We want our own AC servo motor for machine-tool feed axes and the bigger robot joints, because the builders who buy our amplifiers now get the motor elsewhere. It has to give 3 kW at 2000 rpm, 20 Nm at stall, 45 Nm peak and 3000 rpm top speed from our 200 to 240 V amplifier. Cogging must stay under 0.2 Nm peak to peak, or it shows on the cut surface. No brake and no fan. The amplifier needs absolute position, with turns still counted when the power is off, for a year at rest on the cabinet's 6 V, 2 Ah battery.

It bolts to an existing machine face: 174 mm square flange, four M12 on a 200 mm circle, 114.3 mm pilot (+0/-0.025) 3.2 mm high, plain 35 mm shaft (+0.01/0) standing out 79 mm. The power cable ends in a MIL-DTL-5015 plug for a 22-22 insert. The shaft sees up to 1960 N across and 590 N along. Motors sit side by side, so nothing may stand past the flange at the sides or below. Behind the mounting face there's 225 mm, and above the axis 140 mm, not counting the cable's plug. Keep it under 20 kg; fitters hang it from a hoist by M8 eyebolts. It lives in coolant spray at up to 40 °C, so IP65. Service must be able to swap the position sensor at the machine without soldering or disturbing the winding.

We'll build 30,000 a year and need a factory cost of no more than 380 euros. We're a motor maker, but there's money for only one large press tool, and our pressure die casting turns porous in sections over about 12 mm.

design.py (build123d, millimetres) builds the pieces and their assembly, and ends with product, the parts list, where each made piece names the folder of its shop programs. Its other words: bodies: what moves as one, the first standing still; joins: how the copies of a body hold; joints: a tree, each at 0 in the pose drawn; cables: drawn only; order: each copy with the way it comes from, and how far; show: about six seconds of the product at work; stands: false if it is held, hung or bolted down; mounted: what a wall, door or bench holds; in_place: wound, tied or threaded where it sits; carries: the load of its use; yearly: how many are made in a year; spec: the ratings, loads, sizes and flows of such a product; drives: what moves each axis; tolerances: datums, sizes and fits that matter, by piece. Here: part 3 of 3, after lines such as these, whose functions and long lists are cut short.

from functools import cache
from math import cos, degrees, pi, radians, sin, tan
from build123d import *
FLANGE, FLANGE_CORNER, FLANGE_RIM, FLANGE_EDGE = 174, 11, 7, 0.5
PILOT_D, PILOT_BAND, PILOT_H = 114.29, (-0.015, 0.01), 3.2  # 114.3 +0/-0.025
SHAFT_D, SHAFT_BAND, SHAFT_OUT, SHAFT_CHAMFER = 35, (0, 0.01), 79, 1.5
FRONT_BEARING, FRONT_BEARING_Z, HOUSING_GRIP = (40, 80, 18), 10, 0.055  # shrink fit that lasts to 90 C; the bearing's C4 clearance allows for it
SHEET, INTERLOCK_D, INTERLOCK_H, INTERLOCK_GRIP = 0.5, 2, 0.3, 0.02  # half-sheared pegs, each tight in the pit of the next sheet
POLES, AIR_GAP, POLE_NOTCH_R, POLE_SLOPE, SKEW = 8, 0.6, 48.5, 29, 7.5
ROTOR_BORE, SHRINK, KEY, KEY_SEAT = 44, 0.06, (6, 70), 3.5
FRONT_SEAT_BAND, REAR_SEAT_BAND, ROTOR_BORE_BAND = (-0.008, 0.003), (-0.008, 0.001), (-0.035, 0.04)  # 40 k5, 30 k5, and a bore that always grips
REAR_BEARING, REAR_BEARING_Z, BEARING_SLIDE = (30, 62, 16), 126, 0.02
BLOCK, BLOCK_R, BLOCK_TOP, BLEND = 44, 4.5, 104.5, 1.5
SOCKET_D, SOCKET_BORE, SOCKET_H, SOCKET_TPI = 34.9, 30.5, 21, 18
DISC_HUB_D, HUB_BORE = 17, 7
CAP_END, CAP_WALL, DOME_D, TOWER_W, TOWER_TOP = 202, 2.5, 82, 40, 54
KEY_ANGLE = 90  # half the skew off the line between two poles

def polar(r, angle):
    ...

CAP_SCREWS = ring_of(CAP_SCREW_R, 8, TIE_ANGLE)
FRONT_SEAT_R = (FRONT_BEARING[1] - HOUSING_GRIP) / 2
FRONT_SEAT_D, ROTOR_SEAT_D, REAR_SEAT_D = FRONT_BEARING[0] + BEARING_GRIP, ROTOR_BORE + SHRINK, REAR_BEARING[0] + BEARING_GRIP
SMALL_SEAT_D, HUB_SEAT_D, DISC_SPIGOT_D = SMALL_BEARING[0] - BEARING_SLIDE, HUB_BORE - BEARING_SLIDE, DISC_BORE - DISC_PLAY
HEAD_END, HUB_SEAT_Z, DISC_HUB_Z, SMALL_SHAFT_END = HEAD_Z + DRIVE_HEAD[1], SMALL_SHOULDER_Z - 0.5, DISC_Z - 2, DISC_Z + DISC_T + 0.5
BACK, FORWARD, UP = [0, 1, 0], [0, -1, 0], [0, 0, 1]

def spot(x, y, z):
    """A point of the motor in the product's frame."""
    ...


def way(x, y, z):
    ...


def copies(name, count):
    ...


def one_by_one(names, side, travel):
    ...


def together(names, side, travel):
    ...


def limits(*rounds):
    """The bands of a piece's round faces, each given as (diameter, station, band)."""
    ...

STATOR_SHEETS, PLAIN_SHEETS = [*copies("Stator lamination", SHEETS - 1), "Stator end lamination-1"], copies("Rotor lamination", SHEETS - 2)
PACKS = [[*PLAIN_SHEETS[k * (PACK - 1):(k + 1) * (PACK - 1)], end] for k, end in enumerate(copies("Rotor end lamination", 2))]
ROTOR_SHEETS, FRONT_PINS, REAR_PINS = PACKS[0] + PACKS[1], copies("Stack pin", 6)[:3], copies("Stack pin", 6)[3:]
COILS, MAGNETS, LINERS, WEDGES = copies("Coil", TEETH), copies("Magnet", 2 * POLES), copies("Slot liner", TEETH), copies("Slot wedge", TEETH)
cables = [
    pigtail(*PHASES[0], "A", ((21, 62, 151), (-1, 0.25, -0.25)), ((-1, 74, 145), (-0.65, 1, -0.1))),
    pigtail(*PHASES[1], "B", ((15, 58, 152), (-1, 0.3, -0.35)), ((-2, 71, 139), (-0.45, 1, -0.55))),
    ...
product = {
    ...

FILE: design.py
    "tolerances": {
        "Shaft": limits((SHAFT_D, -SHAFT_OUT / 2, SHAFT_BAND), (FRONT_SEAT_D, FRONT_BEARING_Z + FRONT_BEARING[2] / 2, FRONT_SEAT_BAND),
                        (REAR_SEAT_D, REAR_BEARING_Z + REAR_BEARING[2] / 2, REAR_SEAT_BAND)),
        "Front housing": limits((PILOT_D, -PILOT_H / 2, PILOT_BAND), (2 * FRONT_SEAT_R, FRONT_BEARING_Z + FRONT_BEARING[2] / 2, "JS6")),
        **{sheet: limits((ROTOR_BORE, SHEET / 2, ROTOR_BORE_BAND)) for sheet in ("Rotor lamination", "Rotor end lamination")},
        "Encoder shaft": limits((HUB_SEAT_D, DISC_HUB_Z, "js6")),
        "Disc hub": limits((HUB_BORE, DISC_HUB_Z, "H6")),
    },
    "cables": cables,
    "order": [
        # the three packs leave the die interlocked
        *[{"group": name, "steps": [{"put": pack[:1]}, *one_by_one(pack[1:], side, 2)]}
          for name, pack, side in (("stator pack", STATOR_SHEETS, BACK), ("front pack", PACKS[0], BACK), ("rear pack", PACKS[1], FORWARD))],
        {"group": "stator", "steps": [
            {"put": ["@stator pack"]},
            together(["End insulator-1"], FORWARD, 20), together(["End insulator-2"], BACK, 20),
            together(LINERS, BACK, 100),
            {"put": COILS, "in_place": "wound"},
            together(WEDGES, BACK, 100),
            *one_by_one(["Thermistor-1", "Connection ring-1", "Winding header-1"], BACK, 20)]},
        {"group": "front poles", "steps": [{"put": ["@front pack"]}, together(MAGNETS[:POLES], FORWARD, 45)]},
        {"group": "rear poles", "steps": [{"put": ["@rear pack"]}, together(MAGNETS[POLES:], BACK, 45)]},
        {"group": "rotor", "steps": [
            {"put": ["Shaft-1"]},
            together(["End plate-1"], BACK, 120),
            together(["Rotor key-1"], way(*polar(1, KEY_ANGLE), 0), 35),
            *one_by_one(["@front poles", "@rear poles"], BACK, 120),
            *one_by_one(["End plate-2", "Shrink ring-1"], BACK, 45),  # then magnetised, and balanced by drilling the end plates; those holes aren't drawn
            together(["Rear bearing inner-1", "Rear bearing outer-1"], BACK, 30)]},
        {"group": "rear end", "steps": [
            {"put": ["Rear housing-1"]},
            together(REAR_PINS, FORWARD, 15),
            together(["Support ring-1"], BACK, 45),
            together(copies("Support screw", 4), BACK, 35),
            together(["Wave spring-1"], FORWARD, 40)]},
        # the thermistor's plug passes the bulkhead's bare hole; the grommet follows it
        {"group": "rear half", "steps": [{"put": ["@stator"]}, *one_by_one(["@rear end", "Grommet-1"], BACK, 45)]},
        {"group": "encoder", "steps": [
            {"put": ["Encoder base-1"]},
            together(["Encoder bearing inner-2", "Encoder bearing outer-2"], FORWARD, 25),
            together(["Bearing spacer-1"], FORWARD, 25),
            together(["Encoder bearing inner-1", "Encoder bearing outer-1"], FORWARD, 25),
            together(["Encoder shaft-1"], FORWARD, 35),
            # the shaft stands on its head, with the weight on the hub, until the retaining compound in the hub and the four rings has cured
            # while the shaft turns under a microscope, the disc's track is centred within 0.002 and its zero set on the drive slot; then its glue is cured
            *one_by_one(["Disc hub-1", "Code disc-1"], BACK, 15),
            # the detector slides in under the disc, and is trimmed on its signals before its screws are tightened
            {"group": "detector", "steps": [{"put": ["Detector board-1"]}, together(["Board link-1"], BACK, 10)]},
            together(["@detector"], way(1, 0, 0), 30), together(copies("Detector screw", 2), BACK, 20),
            {"group": "main", "steps": [{"put": ["Main board-1"]}, together(["Lamp-1", "Link socket-1"], FORWARD, 10)]},
            *one_by_one(["Holder-1", "@main"], BACK, 25),
            together(copies("Board screw", 3), BACK, 25)]},
        {"group": "cap", "steps": [
            {"put": ["Cap-1"]},
            *one_by_one(["Feedback O-ring-1", "Feedback socket-1"], UP, 50),
            {"put": ["Feedback nut-1"], "path": [way(0, -25, 0), way(0, 0, -45)]}]},
        {"put": ["Front housing-1"]},
        together(FRONT_PINS, BACK, 15),
        together(["Front bearing inner-1", "Front bearing outer-1"], FORWARD, 40),  # into the heated housing
        together(["Bore circlip-1"], FORWARD, 20),
        together(["@rotor"], BACK, 120),
        together(["Shaft circlip-1"], FORWARD, 95),
        # The rotor stands between centres against the magnets' pull. The rear half rides down the upper centre's quill on the support ring's bore,
        # until the rear bearing and the pins have entered.
        together(["@rear half"], BACK, 135),
        together(copies("Tie screw seal", 4), FORWARD, 15), together(copies("Tie screw", 4), FORWARD, 135),
        {"put": ["Core skin-1"], "in_place": "poured"},
        together(["Socket gasket-1"], UP, 10),
        together(["Power socket-1", "Socket insert-1", *copies("Socket pin", 4)], UP, 25),
        together(copies("Socket screw", 4), UP, 35),
        *one_by_one(["Winding plug-1", "Earth lug-1", "Earth lock washer-1", "Earth screw-1"], BACK, 30),
        together(["Oil seal-1"], FORWARD, 90),
        # The shaft's slot is cut with its key seat, so every encoder fits in phase: a half turn of the coupling or a quarter turn of the base is whole pole pairs.
        # What is left is measured against the winding's voltage and stored in the encoder.
        *one_by_one(["Coupling-1", "@encoder"], BACK, 30),
        together(copies("Encoder screw", 4), BACK, 45),
        *one_by_one(["Cap gasket-1", "@cap"], BACK, 35),
        together(copies("Cap washer", len(CAP_SCREWS)), BACK, 15), together(copies("Cap screw", len(CAP_SCREWS)), BACK, 20),
        together(["Label-1"], UP, 45),
    ],
    "show": [{"move": {"shaft": 90}, "seconds": 1}, {"move": {"shaft": -90}, "seconds": 1.2},
             {"move": {"shaft": 1080}, "seconds": 2.5, "steady": True}, {"move": {"shaft": 0}, "seconds": 1.5}],
    "stands": False,
    "mounted": ["Front housing-1"],
    "carries": [{"on": ["Shaft-1"], "newtons": 1960}],
    "spec": {"size": [FLANGE, SHAFT_OUT + CAP_END, FLANGE / 2 + BLOCK_TOP + SOCKET_H], "grams": 17300, "volts": 144, "watts": 3000, "ip": 65,
             "mates": [["Front housing-1", "PCD 200"]],
             "loads": [{"joint": "shaft", "newton_metres": 45}, {"on": "Shaft-1", "newtons": 590, "way": BACK, "at": spot(0, 0, -SHAFT_OUT)}]},
}
